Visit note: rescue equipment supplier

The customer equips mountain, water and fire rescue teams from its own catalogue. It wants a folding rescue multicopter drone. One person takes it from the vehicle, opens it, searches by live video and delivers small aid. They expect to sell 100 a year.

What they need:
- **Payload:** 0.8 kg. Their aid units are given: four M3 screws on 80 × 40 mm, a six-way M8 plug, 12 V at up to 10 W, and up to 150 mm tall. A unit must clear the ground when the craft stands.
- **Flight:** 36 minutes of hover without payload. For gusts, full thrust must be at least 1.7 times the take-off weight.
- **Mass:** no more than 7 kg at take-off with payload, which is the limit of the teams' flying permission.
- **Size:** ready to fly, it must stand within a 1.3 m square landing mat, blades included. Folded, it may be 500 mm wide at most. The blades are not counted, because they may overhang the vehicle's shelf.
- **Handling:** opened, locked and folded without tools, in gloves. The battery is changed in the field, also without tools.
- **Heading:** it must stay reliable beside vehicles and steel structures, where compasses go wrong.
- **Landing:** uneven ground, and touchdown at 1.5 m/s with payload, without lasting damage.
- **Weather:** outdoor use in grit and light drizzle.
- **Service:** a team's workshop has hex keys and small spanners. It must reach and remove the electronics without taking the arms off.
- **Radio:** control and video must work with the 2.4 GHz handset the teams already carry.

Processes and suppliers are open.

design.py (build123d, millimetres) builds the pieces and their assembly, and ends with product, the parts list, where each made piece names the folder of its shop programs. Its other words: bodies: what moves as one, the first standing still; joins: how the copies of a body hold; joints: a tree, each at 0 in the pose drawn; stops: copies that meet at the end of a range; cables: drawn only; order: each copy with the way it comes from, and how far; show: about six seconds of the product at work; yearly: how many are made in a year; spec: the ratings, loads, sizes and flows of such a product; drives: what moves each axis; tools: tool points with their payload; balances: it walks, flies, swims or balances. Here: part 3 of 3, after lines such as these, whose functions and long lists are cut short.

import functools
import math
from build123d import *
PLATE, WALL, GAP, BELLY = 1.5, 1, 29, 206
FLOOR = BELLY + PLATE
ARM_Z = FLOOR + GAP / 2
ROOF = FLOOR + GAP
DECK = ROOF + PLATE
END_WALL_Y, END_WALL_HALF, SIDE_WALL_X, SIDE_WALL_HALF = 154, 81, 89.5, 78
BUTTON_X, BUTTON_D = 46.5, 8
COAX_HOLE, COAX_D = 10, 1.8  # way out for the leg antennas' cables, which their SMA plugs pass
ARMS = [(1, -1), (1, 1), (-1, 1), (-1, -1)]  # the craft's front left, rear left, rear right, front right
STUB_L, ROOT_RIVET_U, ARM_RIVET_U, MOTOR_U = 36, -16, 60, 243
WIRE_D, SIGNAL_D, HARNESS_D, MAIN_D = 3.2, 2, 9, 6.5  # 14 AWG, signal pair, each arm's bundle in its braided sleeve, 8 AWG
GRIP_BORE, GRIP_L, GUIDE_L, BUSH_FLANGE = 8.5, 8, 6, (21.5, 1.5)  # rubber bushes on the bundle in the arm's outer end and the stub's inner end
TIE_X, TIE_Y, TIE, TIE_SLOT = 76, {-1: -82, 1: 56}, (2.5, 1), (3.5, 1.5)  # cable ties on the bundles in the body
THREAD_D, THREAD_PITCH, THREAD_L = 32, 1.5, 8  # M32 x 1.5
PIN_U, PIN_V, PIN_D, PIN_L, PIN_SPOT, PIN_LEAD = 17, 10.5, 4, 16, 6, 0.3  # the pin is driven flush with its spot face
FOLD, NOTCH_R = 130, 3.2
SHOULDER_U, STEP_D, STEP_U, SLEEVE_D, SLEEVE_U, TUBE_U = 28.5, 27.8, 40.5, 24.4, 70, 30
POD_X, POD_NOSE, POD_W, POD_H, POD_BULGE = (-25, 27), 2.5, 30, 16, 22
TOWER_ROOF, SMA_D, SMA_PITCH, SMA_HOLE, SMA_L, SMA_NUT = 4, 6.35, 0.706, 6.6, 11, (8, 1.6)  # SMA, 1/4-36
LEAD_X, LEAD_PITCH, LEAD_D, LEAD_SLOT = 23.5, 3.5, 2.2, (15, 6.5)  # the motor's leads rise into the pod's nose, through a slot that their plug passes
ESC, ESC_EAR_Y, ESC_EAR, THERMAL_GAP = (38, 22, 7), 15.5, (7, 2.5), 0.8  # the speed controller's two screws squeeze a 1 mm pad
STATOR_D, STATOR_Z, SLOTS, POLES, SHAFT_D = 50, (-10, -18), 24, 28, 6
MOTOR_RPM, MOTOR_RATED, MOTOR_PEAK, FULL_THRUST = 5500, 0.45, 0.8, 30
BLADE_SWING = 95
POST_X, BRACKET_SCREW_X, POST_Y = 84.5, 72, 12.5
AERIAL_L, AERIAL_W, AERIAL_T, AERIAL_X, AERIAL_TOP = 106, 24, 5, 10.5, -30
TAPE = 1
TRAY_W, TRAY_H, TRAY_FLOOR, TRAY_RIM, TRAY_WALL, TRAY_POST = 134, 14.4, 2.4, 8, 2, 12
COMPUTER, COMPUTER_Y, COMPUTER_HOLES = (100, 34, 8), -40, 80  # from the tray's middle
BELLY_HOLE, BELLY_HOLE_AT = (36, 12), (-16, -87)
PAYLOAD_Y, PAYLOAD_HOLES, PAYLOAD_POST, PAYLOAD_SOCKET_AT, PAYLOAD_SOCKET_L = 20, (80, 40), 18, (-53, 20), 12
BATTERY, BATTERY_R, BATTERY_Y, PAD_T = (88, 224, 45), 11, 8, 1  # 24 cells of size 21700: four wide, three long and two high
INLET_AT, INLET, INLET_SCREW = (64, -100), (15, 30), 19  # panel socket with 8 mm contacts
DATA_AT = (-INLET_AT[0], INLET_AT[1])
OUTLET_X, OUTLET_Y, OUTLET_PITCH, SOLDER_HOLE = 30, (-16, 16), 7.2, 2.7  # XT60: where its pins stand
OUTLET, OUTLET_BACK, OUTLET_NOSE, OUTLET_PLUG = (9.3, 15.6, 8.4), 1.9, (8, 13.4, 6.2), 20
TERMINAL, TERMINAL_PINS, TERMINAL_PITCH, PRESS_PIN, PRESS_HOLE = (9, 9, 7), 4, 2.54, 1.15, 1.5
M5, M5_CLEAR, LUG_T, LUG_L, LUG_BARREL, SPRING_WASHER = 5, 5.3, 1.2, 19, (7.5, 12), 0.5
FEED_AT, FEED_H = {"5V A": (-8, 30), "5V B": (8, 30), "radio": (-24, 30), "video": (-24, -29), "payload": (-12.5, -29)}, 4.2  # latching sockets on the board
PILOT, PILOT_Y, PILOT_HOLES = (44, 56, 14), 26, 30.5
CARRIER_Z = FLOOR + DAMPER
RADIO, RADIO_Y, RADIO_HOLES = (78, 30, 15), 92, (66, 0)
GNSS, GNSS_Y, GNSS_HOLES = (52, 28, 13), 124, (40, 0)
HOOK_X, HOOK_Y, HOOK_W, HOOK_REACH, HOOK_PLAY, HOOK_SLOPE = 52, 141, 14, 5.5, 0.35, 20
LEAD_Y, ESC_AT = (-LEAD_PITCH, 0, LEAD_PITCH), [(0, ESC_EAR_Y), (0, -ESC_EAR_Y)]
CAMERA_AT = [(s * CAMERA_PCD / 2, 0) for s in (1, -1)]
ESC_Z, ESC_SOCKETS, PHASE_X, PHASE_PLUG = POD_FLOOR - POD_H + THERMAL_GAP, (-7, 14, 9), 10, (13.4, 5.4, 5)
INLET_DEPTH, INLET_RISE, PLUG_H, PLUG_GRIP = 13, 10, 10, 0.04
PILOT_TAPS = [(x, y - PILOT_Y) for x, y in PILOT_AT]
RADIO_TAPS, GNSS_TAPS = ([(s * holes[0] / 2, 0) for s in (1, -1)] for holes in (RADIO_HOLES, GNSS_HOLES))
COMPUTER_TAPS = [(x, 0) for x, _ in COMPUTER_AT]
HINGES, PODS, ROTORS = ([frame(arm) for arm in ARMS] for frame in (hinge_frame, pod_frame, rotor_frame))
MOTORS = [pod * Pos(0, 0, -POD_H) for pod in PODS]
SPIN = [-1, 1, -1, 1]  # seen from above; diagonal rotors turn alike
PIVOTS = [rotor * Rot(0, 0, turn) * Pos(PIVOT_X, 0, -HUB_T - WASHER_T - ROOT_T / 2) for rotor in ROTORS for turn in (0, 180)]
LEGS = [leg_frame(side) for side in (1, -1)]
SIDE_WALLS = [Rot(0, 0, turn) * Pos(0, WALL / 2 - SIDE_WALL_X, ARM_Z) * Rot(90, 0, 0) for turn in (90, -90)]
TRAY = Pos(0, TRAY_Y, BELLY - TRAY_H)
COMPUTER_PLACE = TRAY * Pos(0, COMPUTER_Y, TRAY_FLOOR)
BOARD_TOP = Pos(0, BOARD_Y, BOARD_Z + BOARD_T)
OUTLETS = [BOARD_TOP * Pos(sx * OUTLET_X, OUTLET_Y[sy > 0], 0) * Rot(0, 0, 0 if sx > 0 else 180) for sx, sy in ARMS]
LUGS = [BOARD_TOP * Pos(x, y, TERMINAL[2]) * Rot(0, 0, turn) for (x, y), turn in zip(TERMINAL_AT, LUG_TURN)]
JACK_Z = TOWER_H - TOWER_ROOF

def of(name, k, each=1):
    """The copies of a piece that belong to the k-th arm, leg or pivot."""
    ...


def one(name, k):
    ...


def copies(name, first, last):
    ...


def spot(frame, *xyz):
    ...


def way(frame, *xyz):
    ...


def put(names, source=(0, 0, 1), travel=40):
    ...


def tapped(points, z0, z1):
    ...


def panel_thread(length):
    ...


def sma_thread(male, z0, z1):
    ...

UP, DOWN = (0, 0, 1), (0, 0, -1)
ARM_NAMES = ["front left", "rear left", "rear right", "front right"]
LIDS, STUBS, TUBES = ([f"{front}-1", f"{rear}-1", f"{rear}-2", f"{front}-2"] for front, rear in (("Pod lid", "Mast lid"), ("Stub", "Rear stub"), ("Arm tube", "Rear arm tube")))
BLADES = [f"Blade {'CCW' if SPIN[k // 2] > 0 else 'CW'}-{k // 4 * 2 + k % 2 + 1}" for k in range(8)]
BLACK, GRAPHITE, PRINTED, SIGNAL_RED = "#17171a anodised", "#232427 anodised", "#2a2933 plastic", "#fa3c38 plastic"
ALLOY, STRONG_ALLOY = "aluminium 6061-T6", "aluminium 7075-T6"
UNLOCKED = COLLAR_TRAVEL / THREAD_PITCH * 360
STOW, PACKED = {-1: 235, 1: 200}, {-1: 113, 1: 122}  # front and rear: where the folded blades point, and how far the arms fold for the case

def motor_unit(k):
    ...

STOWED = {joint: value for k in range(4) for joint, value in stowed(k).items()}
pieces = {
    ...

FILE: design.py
    "Phase plug": {"bought": "MR30 three-pole plug 30 A", "finish": "yellow plastic", "grams": 1.5},

    "Thermal pad": {"bought": "thermal pad 36 x 20 x 1, 6 W/mK, adhesive on one side", "material": "silicone", "finish": "grey rubber", "grams": 2},
    "Mast antenna": {"bought": "helical GNSS antenna 18 x 51, SMA plug", "finish": "#303134 plastic", "grams": 14,
                     "threads": sma_thread(False, 2, 8)},
    "Mast jack": {"bought": "SMA bulkhead jack 50 ohm", "material": "brass C360", "finish": "brass", "grams": 3,
                  "threads": sma_thread(True, 0, SMA_L)},
    "Jack nut": {"bought": "SMA bulkhead nut", "material": "brass C360", "finish": "brass", "grams": 0.3, "threads": sma_thread(False, 0, SMA_NUT[1])},
    "Leg antenna": {"bought": "blade antenna 2.4 GHz 106 x 24 x 5", "finish": "black plastic", "grams": 11},
    "Antenna tape": {"bought": "double-sided acrylic foam tape 1 mm", "material": "foam", "finish": "grey rubber", "grams": 1},
    "Camera": {"bought": "dome camera 12 V 2 W, MIPI", "finish": "#1b1416 plastic", "grams": 45, "threads": tapped(CAMERA_AT, 0, -6)},
    "Video computer": {"bought": "video encoder computer 12 V 6 W in a finned case", "material": ALLOY, "finish": BLACK, "grams": 55, "threads": tapped(COMPUTER_TAPS, 0, 6)},
    "Flight controller": {"bought": "flight controller with IMUs and barometer, two 5 V inputs, 2.5 W", "finish": "#3a3d44 plastic", "grams": 42, "threads": tapped(PILOT_TAPS, 0, 6)},
    "Damper": {"bought": "hollow silicone damping ball 10 x 8, 30 Shore A, 0.5 N/mm", "material": "silicone", "finish": "blue rubber", "grams": 0.3},
    "Radio": {"bought": "control and video radio air unit 2.4 GHz, 12 V 4 W", "material": ALLOY, "finish": BLACK, "grams": 68, "threads": tapped(RADIO_TAPS, 0, 6)},
    "Satellite receiver": {"bought": "two-antenna RTK GNSS receiver with compass 5 V 1 W", "material": ALLOY, "finish": "aluminium", "grams": 38, "threads": tapped(GNSS_TAPS, 0, 6)},
    "Safety button": {"bought": "sealed push button switch 8 mm with lamp, 5 V", "finish": "stainless steel", "grams": 5, "threads": panel_thread(10)},
    # 24 cells of 4.5 Ah, 45 A and 70 g each: 389 Wh
    "Battery": {"bought": "lithium-ion battery 6S4P 21700, 21.6 V 18 Ah 180 A, with protection board, 125 A fuse and thermistor", "finish": "#39414f plastic", "grams": 1780},
    "Battery strap": {"bought": "hook-and-loop webbing strap 20 x 400 with buckle", "material": "fabric", "finish": "black fabric", "grams": 8},
    "Power socket": {"bought": "two-pole panel socket 150 A, 8 mm contacts", "finish": "black plastic", "grams": 22, "threads": tapped([(0, INLET_SCREW), (0, -INLET_SCREW)], 0, -4)},
    "Data socket": {"bought": "9-way panel socket for battery data", "finish": "black plastic", "grams": 6, "threads": tapped([(0, INLET_SCREW), (0, -INLET_SCREW)], 0, -4)},
    "Power plug": {"bought": "two-pole angled anti-spark plug 150 A, 8 mm contacts", "finish": "black plastic", "grams": 18},
    "Data plug": {"bought": "9-way angled plug for battery data", "finish": "black plastic", "grams": 4},
    "Motor outlet": {"bought": "XT60PW board socket 60 A", "finish": "yellow plastic", "grams": 4},
    "Motor plug": {"bought": "XT60H plug 60 A", "finish": "yellow plastic", "grams": 4},
    "Power terminal": {"bought": "press-fit power terminal M5, 16 pins, 180 A", "material": "brass C360", "finish": "tin", "grams": 4,
                       "threads": [{"male": False, "d": M5, "pitch": 0.8, "from": [0, 0, TERMINAL[2]], "to": [0, 0, 0]}]},
    "Cable lug": {"bought": "crimped ring lug M5 for 8 AWG, sleeved", "material": "copper", "finish": "tin", "grams": 3},
}

bodies, joints, stops, drives, joins, root_steps, arm_steps, propeller_steps = {"frame": []}, [], [], [], [], [], [], []
for k, name in enumerate(ARM_NAMES):
    hinge, tube = HINGES[k], TUBES[k]
    out, back, across, pinwise = way(hinge, 1, 0, 0), way(hinge, -1, 0, 0), way(hinge, 0, 1, 0), way(hinge, 0, 0, 1)
    root, socket, collar, mount, bell, esc = (one(piece, k) for piece in ("Hinge root", "Hinge socket", "Lock collar", "Motor mount", "Motor bell", "Speed controller"))
    masted = [one(piece, k - 1) for piece in ("Mast jack", "Jack nut", "Mast antenna")] if ARMS[k][1] > 0 else []
    hub_parts = [one("Propeller hub", k), one("Hub plate", k), *of("Pivot bush", k, 2), *of("Blade washer", k, 4), *of("Pivot screw", k, 2)]
    bodies[f"{name} arm"] = [socket, tube, mount, esc, LIDS[k], *masted, *motor_unit(k), *of("Arm rivet", k, 2), *of("Controller screw", k, 2),
                             *(one(piece, k) for piece in ("Hinge pin", "Collar O-ring", "Clamp cap", "Thermal pad", "Lead grommet", "Phase plug", "Harness bush", "Pod dowel")),
                             *(copy for piece in ("Cap bolt", "Lid screw", "Motor screw") for copy in of(piece, k, 4))]
    bodies[f"{name} collar"] = [collar]
    bodies[f"{name} rotor"] = [bell, *hub_parts, *of("Hub screw", k, 2)]
    joints += [
        {"name": f"{name} fold", "type": "hinge", "on": "frame", "moves": f"{name} arm", "at": spot(hinge, PIN_U, PIN_V, 0), "axis": pinwise,
         "range": [0, FOLD], "after": {f"{name} collar": UNLOCKED, **STOWED}, "holds_by": [socket, root]},
        {"name": f"{name} collar", "type": "screw", "on": f"{name} arm", "moves": f"{name} collar", "at": spot(hinge, THREAD_L / 2, 0, 0), "axis": out,
         "pitch": THREAD_PITCH, "range": [0, UNLOCKED], "comes_out": True, "holds_by": [one("Collar O-ring", k), collar]},
        {"name": f"{name} rotor", "type": "hinge", "on": f"{name} arm", "moves": f"{name} rotor", "at": spot(MOTORS[k], 0, 0, -10), "axis": [0, 0, SPIN[k]]},
    ]
    stops += [{"joint": f"{name} fold", "at": at, "between": [socket, root]} for at in (0, FOLD)]
    drives.append({"joint": f"{name} rotor", "by": [one("Motor base", k), bell], "rated": MOTOR_RATED, "peak": MOTOR_PEAK, "speed": MOTOR_RPM * 6})
    for i in (0, 1):
        blade, n = f"{name} blade {i + 1}", 2 * k + i
        bodies[blade] = [BLADES[n]]
        joints.append({"name": blade, "type": "hinge", "on": f"{name} rotor", "moves": blade, "at": spot(PIVOTS[n], 0, 0, 0), "axis": UP,
                       "range": [-BLADE_SWING, BLADE_SWING], "holds_by": [of("Blade washer", n, 2)[1], BLADES[n]]})
        stops += [{"joint": blade, "at": at, "between": [BLADES[n], one("Propeller hub", k)]} for at in (-BLADE_SWING, BLADE_SWING)]
    joins += [[root, STUBS[k], "glue"], [socket, tube, "glue"], [one("Hinge pin", k), socket, "press"], [one("Hinge bush", k), root, "press"],
              [one("Stub bush", k), STUBS[k], "press"], [one("Clamp cap", k), tube, "clamp"],
              [one("Stub dowel", k), of("Clamp seat", k, 2)[1], "press"], [one("Pod dowel", k), mount, "press"],
              [one("Lead grommet", k), mount, "press"], [one("Harness bush", k), tube, "press"], [one("Cable tie", k), "Bottom plate-1", "tie"],
              [one("Thermal pad", k), esc, "glue"], [one("Phase plug", k), esc, "press"],
              [one("Motor outlet", k), "Distribution board-1", "solder"], [one("Motor plug", k), one("Motor outlet", k), "press"]]
    both = lambda names, source, travel: [put(copy, [s * v for v in source], travel) for copy, s in zip(names, (1, -1))]
    lid_steps = [{"group": f"{name} mast", "steps": [{"put": [LIDS[k]]}, put(masted[0], DOWN, 45), put(masted[1], UP, 15), put(masted[2], UP, 15)]}, put(f"@{name} mast")] if masted else [put(LIDS[k])]
    root_steps += [
        {"group": f"{name} root", "steps": [{"put": [root]}, put(one("Hinge bush", k), pinwise, 20), put(STUBS[k], back),
                                            *both(of("Root rivet", k, 2), across, 12), put(one("Stub bush", k), back, 15)]},
        put(f"@{name} root"),
    ]
    arm_steps += [
        {"group": f"{name} arm", "steps": [{"put": [socket]}, put(one("Collar O-ring", k), out, 45), put(tube, out, 50), *both(of("Arm rivet", k, 2), across, 12)]},
        put(f"@{name} arm", out, 20), put(one("Hinge pin", k), pinwise, 30), put(collar, out, 230), put(one("Harness bush", k), out, 15),
        {"group": f"{name} controller", "steps": [{"put": [esc]}, put(one("Thermal pad", k), DOWN, 10)]},
        {"group": f"{name} drive", "steps": [
            {"put": [mount]}, put(one("Pod dowel", k), DOWN, 10), put([*motor_unit(k), bell], DOWN), put(of("Motor screw", k, 4)), put(one("Lead grommet", k), UP, 20),
            put(f"@{name} controller"), put(of("Controller screw", k, 2)), put(one("Phase plug", k), UP, 15)]},
        put(f"@{name} drive", DOWN), put(one("Clamp cap", k)), put(of("Cap bolt", k, 4), UP, 45), *lid_steps, put(of("Lid screw", k, 4)),
    ]
    propeller_steps += [put([*hub_parts, *BLADES[2 * k:2 * k + 2]], DOWN), put(of("Hub screw", k, 2), DOWN, 25)]

leg_steps = []
for k, leg in enumerate(LEGS):
    tube, tee, skid, holder = (one(piece, k) for piece in ("Leg tube", "Skid tee", "Skid tube", "Antenna holder"))
    joins += [[tube, tee, "glue"], [skid, tee, "glue"], [holder, tube, "glue"], [one("Antenna tape", k), holder, "glue"],
              [one("Antenna tape", k), one("Leg antenna", k), "glue"], *([foot, skid, "press"] for foot in of("Foot", k, 2))]
    leg_steps += [
        {"group": f"leg {k + 1}", "steps": [
            {"put": [tee]}, put(skid, (0, 1, 0), 190), put(of("Foot", k, 2)[0], (0, 1, 0)), put(of("Foot", k, 2)[1], (0, -1, 0)), put(tube, way(leg, 0, 0, 1), 50),
            put(holder, way(leg, 0, 0, 1), 140), put(one("Antenna tape", k), way(leg, 1, 0, 0), 10), put(one("Leg antenna", k), way(leg, 1, 0, 0), 10)]},
        put(f"@leg {k + 1}", way(leg, 0, 0, -1), 30), put(one("Leg bolt", k), way(leg, 0, -1, 0), 25), put(one("Leg nut", k), way(leg, 0, 1, 0), 10),
        put(one("Coax grommet", k), way(SIDE_WALLS[k], 0, 0, 1), 8),
    ]
joins += [*([one("Coax grommet", k), one("Side wall", k), "press"] for k in (0, 1)),
          *([wall, plate, "glue"] for wall in ("Front wall-1", "Rear wall-1", "Side wall-1", "Side wall-2") for plate in ("Bottom plate-1", "Top plate-1")),
          *([damper, plate, "press"] for damper in copies("Damper", 1, 4) for plate in ("Bottom plate-1", "Autopilot carrier-1")),
          ["Nose tab-1", "Front wall-1", "glue"], ["Belly grommet-1", "Bottom plate-1", "press"],
          *([one("Power terminal", k), "Distribution board-1", "press"] for k in (0, 1)), *([one("Insert", k), "Battery stop-1", "press"] for k in (0, 1)),
          ["Grip pad-1", "Hatch-1", "glue"], ["Power plug-1", "Power socket-1", "press"], ["Data plug-1", "Data socket-1", "press"],
          *([one("Battery strap", k), piece, "tie"] for k in (0, 1) for piece in ("Battery-1", "Top plate-1")),
          *([piece, "Canopy-1", "glue"] for piece in ("Canopy catch-1", "Canopy hook-1", "Canopy hook-2")), ["Canopy catch-1", "Top plate-1", "snap"]]

order = [
    {"put": ["Bottom plate-1"]}, put("Belly grommet-1", UP, 10), put("Payload socket-1", DOWN, 20), put("Socket nut-1", UP, 20),
    put(copies("Station screw", 1, 4), UP, 15), put(copies("Payload post", 1, 4), DOWN, 15),
    {"group": "board", "steps": [{"put": ["Distribution board-1"]}, put(copies("Motor outlet", 1, 4) + copies("Power terminal", 1, 2), UP, 15)]},
    put(copies("Board screw", 1, 4), DOWN, 20), put(copies("Board post", 1, 4), UP, 15), put("@board"), put(copies("Board nut", 1, 4), UP, 15),
    {"group": "autopilot", "steps": [{"put": ["Autopilot carrier-1"]}, put(copies("Damper", 1, 4), DOWN, 15), put("Flight controller-1"), put(copies("Avionics screw", 1, 4), DOWN, 15)]},
    put("@autopilot"), put(["Radio-1", "Satellite receiver-1"]), put(copies("Avionics screw", 5, 8), DOWN, 15),
    put(copies("Leg bracket", 1, 2), DOWN), put(copies("Leg post", 1, 4)), put(copies("Bracket screw", 1, 4)),
    put(copies("Spacer", 1, 12)), put(copies("Plate screw", 7, 14), DOWN, 15),
    {"group": "payload", "steps": [{"put": ["Belly tray-1"]}, put("Camera-1", DOWN), put(copies("Payload screw", 1, 2), UP, 20),
                                   put("Video computer-1"), put(copies("Payload screw", 3, 4), DOWN, 15)]},
    put("@payload", DOWN), put(copies("Tray screw", 1, 4), DOWN, 30),
    put(copies("Clamp seat", 1, 8)), put(copies("Seat screw", 1, 16), DOWN, 15), put(copies("Stub dowel", 1, 4), UP, 20), *root_steps, put(copies("Tube clamp", 1, 8)),
    *(put(one("Motor plug", k), (sx, 0, 0), 9) for k, (sx, sy) in enumerate(ARMS)), {"put": copies("Cable tie", 1, 4), "in_place": "tied"},
    {"group": "front", "steps": [{"put": ["Front wall-1"]}, put("Nose tab-1", (0, 1, 0), 25), put("Safety button-1", (0, -1, 0), 20), put("Button nut-1", (0, 1, 0), 20)]},
    put("@front"), put(["Rear wall-1", "Side wall-1", "Side wall-2"]),
    {"group": "stop", "steps": [{"put": ["Battery stop-1"]}, put(copies("Insert", 1, 2), DOWN, 10)]},
    {"group": "deck", "steps": [{"put": ["Top plate-1"]}, put(["Power socket-1", "Data socket-1"], DOWN), put(copies("Deck screw", 1, 4), UP, 20),
                                put("@stop"), put(copies("Deck screw", 5, 6), DOWN, 15)]},
    put("@deck", UP, 60), put(copies("Plate screw", 1, 6)), put(copies("Post screw", 1, 4), UP, 50), put(copies("Clamp bolt", 1, 16)),
    *({"put": [one("Cable lug", k)], "path": [[0, 0, 3], [0, 14, 0], [0, 0, 30]]} for k in (0, 1)), put(copies("Terminal washer", 1, 2)), put(copies("Terminal screw", 1, 2)),
    *arm_steps, *leg_steps, *propeller_steps,
    {"group": "hatch", "steps": [{"put": ["Hatch-1"]}, put("Grip pad-1")]}, put("@hatch"), put(copies("Hatch screw", 1, 6)),
    put("Battery-1", UP, 50), {"put": copies("Battery strap", 1, 2), "in_place": "threaded"}, put(["Power plug-1", "Data plug-1"]),
    {"group": "canopy", "steps": [{"put": ["Canopy-1"]}, put("Canopy catch-1", (0, 1, -1), 20), put(copies("Canopy hook", 1, 2), (0, -1, -1), 20)]},
    {"put": ["@canopy"], "turn": {"at": [0, HOOK_Y, DECK], "axis": [-1, 0, 0], "angle": 3}, "path": [[0, -HOOK_REACH, 0], [0, 0, 80]]},
]

# Supply rails
#   21.6 V, 25 A hovering and 122 A at most: battery (180 A) with its 125 A fuse, anti-spark plug and deck socket (150 A), two 8 AWG wires,
#       ring lugs on the terminals (180 A) and the shunt of the distribution board. The fuse is the weakest link of this path.
#       Each speed controller (40 A) limits itself to 30 A, which covers the 28.5 A of the motor's peak torque; it is fed through an XT60 (60 A)
#       and two 14 AWG wires, and drives its motor through three leads and their plug.
#   5 V, 2 A, twice: two fused regulators on the board feed the flight controller's two inputs; one lead also brings the current and voltage monitor's bus.
#       The flight controller feeds the satellite receiver and the safety button through their leads.
#   12 V, 2 A: a third feeds the radio, the video computer with its camera, and the payload's socket, each through a fuse.
# Signals
#   Flight controller to each speed controller (pulse and return), to the radio, to the satellite receiver, to the payload's socket and to the battery's data socket.
#   Coaxial cables from the receiver to both masts and from the radio to both leg antennas; video from camera to computer to radio.
#   Each arm's bundle is drawn in from the body, small plugs first; a braided sleeve covers it from its bend in the body across the hinge to the bush at the pod.
# Stopping
#   The safety button and the radio's kill command block all four motor outputs; pulling the battery plug cuts everything.
#   The motors have no brakes or encoders: the speed controllers sense and brake them through their leads.
PLUS_X, MINUS_X, PLUS_Y, MINUS_Y = (1, 0, 0), (-1, 0, 0), (0, 1, 0), (0, -1, 0)
RED, DARK, GREY = "red rubber", "black rubber", "grey rubber"
PILOT_Z, RADIO_Z, GNSS_Z = CARRIER_Z + PLATE + PILOT[2] / 2, FLOOR + RADIO[2] / 2, FLOOR + GNSS[2] / 2
PILOT_X, PILOT_FRONT, PILOT_REAR, RADIO_FRONT = PILOT[0] / 2 + 1.5, PILOT_Y - PILOT[1] / 2 - 1.5, PILOT_Y + PILOT[1] / 2 + 1.5, RADIO_Y - RADIO[1] / 2 - 1.5
GNSS_X, COMPUTER_PORT = GNSS[0] / 2 + 1.5, spot(COMPUTER_PLACE, 0, COMPUTER[1] / 2 + 1.5, COMPUTER[2] / 2)[1:]


def cable(d, finish, *points):
    return {"d": d, "finish": finish, "through": [list(point) for point in points]}


def fixed(x, y, z, heading, side=1):
    """A point of a cable in the body; side mirrors it."""
    return "frame", [side * x, y, z], [side * heading[0], *heading[1:]]


def along(body, frame, xyz, heading=PLUS_X):
    return body, spot(frame, *xyz), way(frame, *heading)


def feed(name):
    return along("frame", BOARD_TOP, (*FEED_AT[name], FEED_H), UP)


def up_the_arm(k, v, z, last):
    """Through the stub, across the hinge's bore and along the tube to the pod; v counts toward the pin and z along it."""
    arm = f"{ARM_NAMES[k]} arm"
    return [along(body, HINGES[k], (u, v, z)) for body, u in (("frame", -STUB_L), ("frame", 4), (arm, TUBE_U), (arm, MOTOR_U + last))]


# Between its tie and its stub each bundle lies in a bend, for the 28 mm that the fold draws. Round the tongue the sleeve lies inside,
# and the 14 AWG wires on the side away from the pin, where they bend at 10 mm.
cables = []
for k, (sx, sy) in enumerate(ARMS):
    arm, pod, ahead, bush_x = f"{ARM_NAMES[k]} arm", PODS[k], (0, sy, 0), POD_X[0] + BUSH_FLANGE[1]
    bend = (56, -106) if sy < 0 else (54, 96)
    cables.append(cable(HARNESS_D, "black fabric", fixed(*bend, 216.5, ahead, sx), *up_the_arm(k, 0, 0, POD_X[0] - GRIP_L)))
    for s, finish in ((1, RED), (-1, DARK)):
        start, out = along("frame", OUTLETS[k], (OUTLET[0] - OUTLET_BACK + OUTLET_PLUG, s * OUTLET_PITCH / 2, OUTLET[2] / 2)), -s * sx * sy * WIRE_D / 2
        over_posts = [fixed(70 + out, y, 225, ahead, sx) for y in (-POST_Y, POST_Y)] if sy > 0 else []
        cables.append(cable(WIRE_D, finish, start, *over_posts, fixed(TIE_X + out, TIE_Y[sy], FLOOR + WIRE_D / 2, ahead, sx), fixed(bend[0] + out, bend[1], 215, ahead, sx),
                            *up_the_arm(k, -WIRE_D / 2, s * WIRE_D / 2, ESC_SOCKETS[0])))
    run = [fixed(71, -POST_Y, 231, ahead, sx), fixed(TIE_X, -50, 224, ahead, sx)] if sy < 0 else []
    cables.append(cable(SIGNAL_D, GREY, fixed(PILOT_X, PILOT_Y + sy * 14, PILOT_Z, PLUS_X, sx), *run, fixed(TIE_X, TIE_Y[sy], FLOOR + WIRE_D + SIGNAL_D / 2, ahead, sx),
                        fixed(*bend, 218, ahead, sx), *up_the_arm(k, WIRE_D / 2, SIGNAL_D / 2, ESC_SOCKETS[0])))
    plug_top, bow = ESC_Z + ESC[2] + 2 * PHASE_PLUG[2], (LEAD_X - PHASE_X) / 2
    for y in LEAD_Y:
        cables.append(cable(LEAD_D, DARK, along(arm, pod, (PHASE_X, y, plug_top), UP), along(arm, pod, (PHASE_X + bow, y, plug_top + bow)), along(arm, pod, (LEAD_X, y, plug_top), DOWN),
                            along(arm, pod, (LEAD_X, y, -POD_H), DOWN), along(arm, pod, (18.5, y, -POD_H + STATOR_Z[0] + 2.3), (-2, 0, -1))))
    if sy > 0:
        cables.append(cable(SIGNAL_D, DARK, fixed(GNSS_X, GNSS_Y, GNSS_Z, PLUS_X, sx), fixed(48, 108, 222, MINUS_Y, sx), fixed(62, 88, 222, PLUS_X, sx),
                            fixed(77, 104, 222, PLUS_Y, sx), *up_the_arm(k, WIRE_D / 2, -SIGNAL_D / 2, bush_x), along(arm, pod, (0, 0, JACK_Z - 7), UP)))
for side, leg in zip((1, -1), LEGS):
    cables.append(cable(COAX_D, DARK, fixed(35, RADIO_FRONT, RADIO_Z, MINUS_Y, side), fixed(58, 36, 214, (1, -2, 0), side), fixed(SIDE_WALL_X - 10, 0, ARM_Z - 1, PLUS_X, side),
                        fixed(SIDE_WALL_X + 3, 0, ARM_Z, PLUS_X, side), along("frame", leg, (AERIAL_X + TAPE + AERIAL_T / 2, 0, AERIAL_TOP), DOWN)))
for lug, s, finish in zip(LUGS, (1, -1), (DARK, RED)):
    cables.append(cable(MAIN_D, finish, fixed(INLET_AT[0] - INLET[0] / 2, INLET_AT[1] + s * 6, ROOF - 9, MINUS_X), along("frame", lug, (LUG_L, 0, LUG_BARREL[0] / 2), MINUS_X)))
    cables.append(cable(MAIN_D, finish, fixed(BATTERY[0] / 2, INLET_AT[1] + 39 + s * 3.5, DECK + INLET_RISE + PLUG_H / 2, PLUS_X),
                        fixed(INLET_AT[0] + s * 3.5, INLET_AT[1] + INLET[1] / 2, DECK + INLET_RISE + PLUG_H / 2, MINUS_Y)))
SOCKET_TOP = BELLY + PAYLOAD_SOCKET_L
cables += [
    cable(3, GREY, fixed(-BATTERY[0] / 2, DATA_AT[1] + 35, DECK + INLET_RISE + PLUG_H / 2, MINUS_X), fixed(DATA_AT[0], DATA_AT[1] + INLET[1] / 2, DECK + INLET_RISE + PLUG_H / 2, MINUS_Y)),
    cable(2, GREY, fixed(DATA_AT[0] + INLET[0] / 2, DATA_AT[1], ROOF - 7, PLUS_X), fixed(-38, -70, 231, PLUS_Y), fixed(-17, -20, 229, PLUS_Y), fixed(-17, PILOT_FRONT, PILOT_Z, PLUS_Y)),
    cable(2, GREY, fixed(BUTTON_X, 13 - END_WALL_Y, ARM_Z, PLUS_Y), fixed(44, -112, 233, PLUS_Y), fixed(17, -25, 231, PLUS_Y), fixed(17, PILOT_FRONT, PILOT_Z, PLUS_Y)),
    *(cable(2, RED, feed(name), fixed(FEED_AT[name][0], PILOT_FRONT, PILOT_Z + 1, PLUS_Y)) for name in ("5V A", "5V B")),
    cable(2, RED, feed("radio"), fixed(-28, 0, 230, PLUS_Y), fixed(-28, 42, 229, PLUS_Y), fixed(-28, RADIO_FRONT, RADIO_Z, PLUS_Y)),
    cable(2, RED, feed("video"), fixed(-24, BELLY_HOLE_AT[1] - 1, 217, DOWN), fixed(-24, BELLY_HOLE_AT[1] - 1, BELLY - 1, DOWN), fixed(-24, *COMPUTER_PORT, MINUS_Y)),
    cable(2, GREY, fixed(-8, *COMPUTER_PORT, PLUS_Y), fixed(-8, BELLY_HOLE_AT[1] - 1, BELLY - 1, UP), fixed(-8, -72, 234.5, PLUS_Y), fixed(0, 0, 234.5, PLUS_Y),
          fixed(0, PILOT_REAR, 234.5, PLUS_Y), fixed(0, RADIO_FRONT, RADIO_Z, PLUS_Y)),
    cable(2, RED, feed("payload"), fixed(-22, -58, 228, (-1, 2, 0)), fixed(PAYLOAD_SOCKET_AT[0] - 1, 0, 231, PLUS_Y), fixed(PAYLOAD_SOCKET_AT[0] - 1, PAYLOAD_SOCKET_AT[1], SOCKET_TOP, DOWN)),
    cable(2, GREY, fixed(-PILOT_X, PILOT_Y, PILOT_Z, MINUS_X), fixed(-44, PAYLOAD_SOCKET_AT[1] + 1, 227, MINUS_X), fixed(PAYLOAD_SOCKET_AT[0] + 1, PAYLOAD_SOCKET_AT[1], SOCKET_TOP, DOWN)),
    cable(1.6, DARK, along("frame", TRAY, (3.5, 0, TRAY_FLOOR + 3)), fixed(20, *COMPUTER_PORT, MINUS_Y)),
    cable(2, GREY, fixed(-8, PILOT_REAR, PILOT_Z, PLUS_Y), fixed(-8, RADIO_FRONT, RADIO_Z, PLUS_Y)),
    cable(2, GREY, fixed(17, PILOT_REAR, PILOT_Z, PLUS_Y), fixed(30, 76, 228, (1, 1, 0)), fixed(43, 102, 218, PLUS_Y), fixed(GNSS_X, GNSS_Y - 9, GNSS_Z, MINUS_X)),
]

product = {
    "name": "Folding rescue quadcopter",
    "yearly": 100,
    "pieces": pieces, "bodies": bodies, "joins": joins, "joints": joints, "stops": stops, "drives": drives, "cables": cables, "order": order,
    "tools": [{"on": "Bottom plate-1", "at": [0, PAYLOAD_Y, BELLY - PAYLOAD_POST], "payload_kg": 0.8}],
    "balances": True,
    "show": [
        {"move": {joint: value + 1440 for joint, value in STOWED.items() if "rotor" in joint}, "seconds": 2.5, "steady": True},
        {"move": {joint: value for joint, value in STOWED.items() if "blade" in joint}, "seconds": 0.8},
        {"move": {f"{name} collar": UNLOCKED for name in ARM_NAMES}, "seconds": 0.8},
        {"move": {f"{name} fold": PACKED[sy] for name, (sx, sy) in zip(ARM_NAMES, ARMS)}, "seconds": 2},
    ],
    "spec": {
        "grams": 5500,
        "volts": 21.6, "watts": 540, "run_hours": 0.6,
        "loads": [{"on": one("Motor mount", k), "newtons": FULL_THRUST, "way": list(UP), "at": spot(MOTORS[k], 0, 0, 0)} for k in (0, 1)],
    },
}
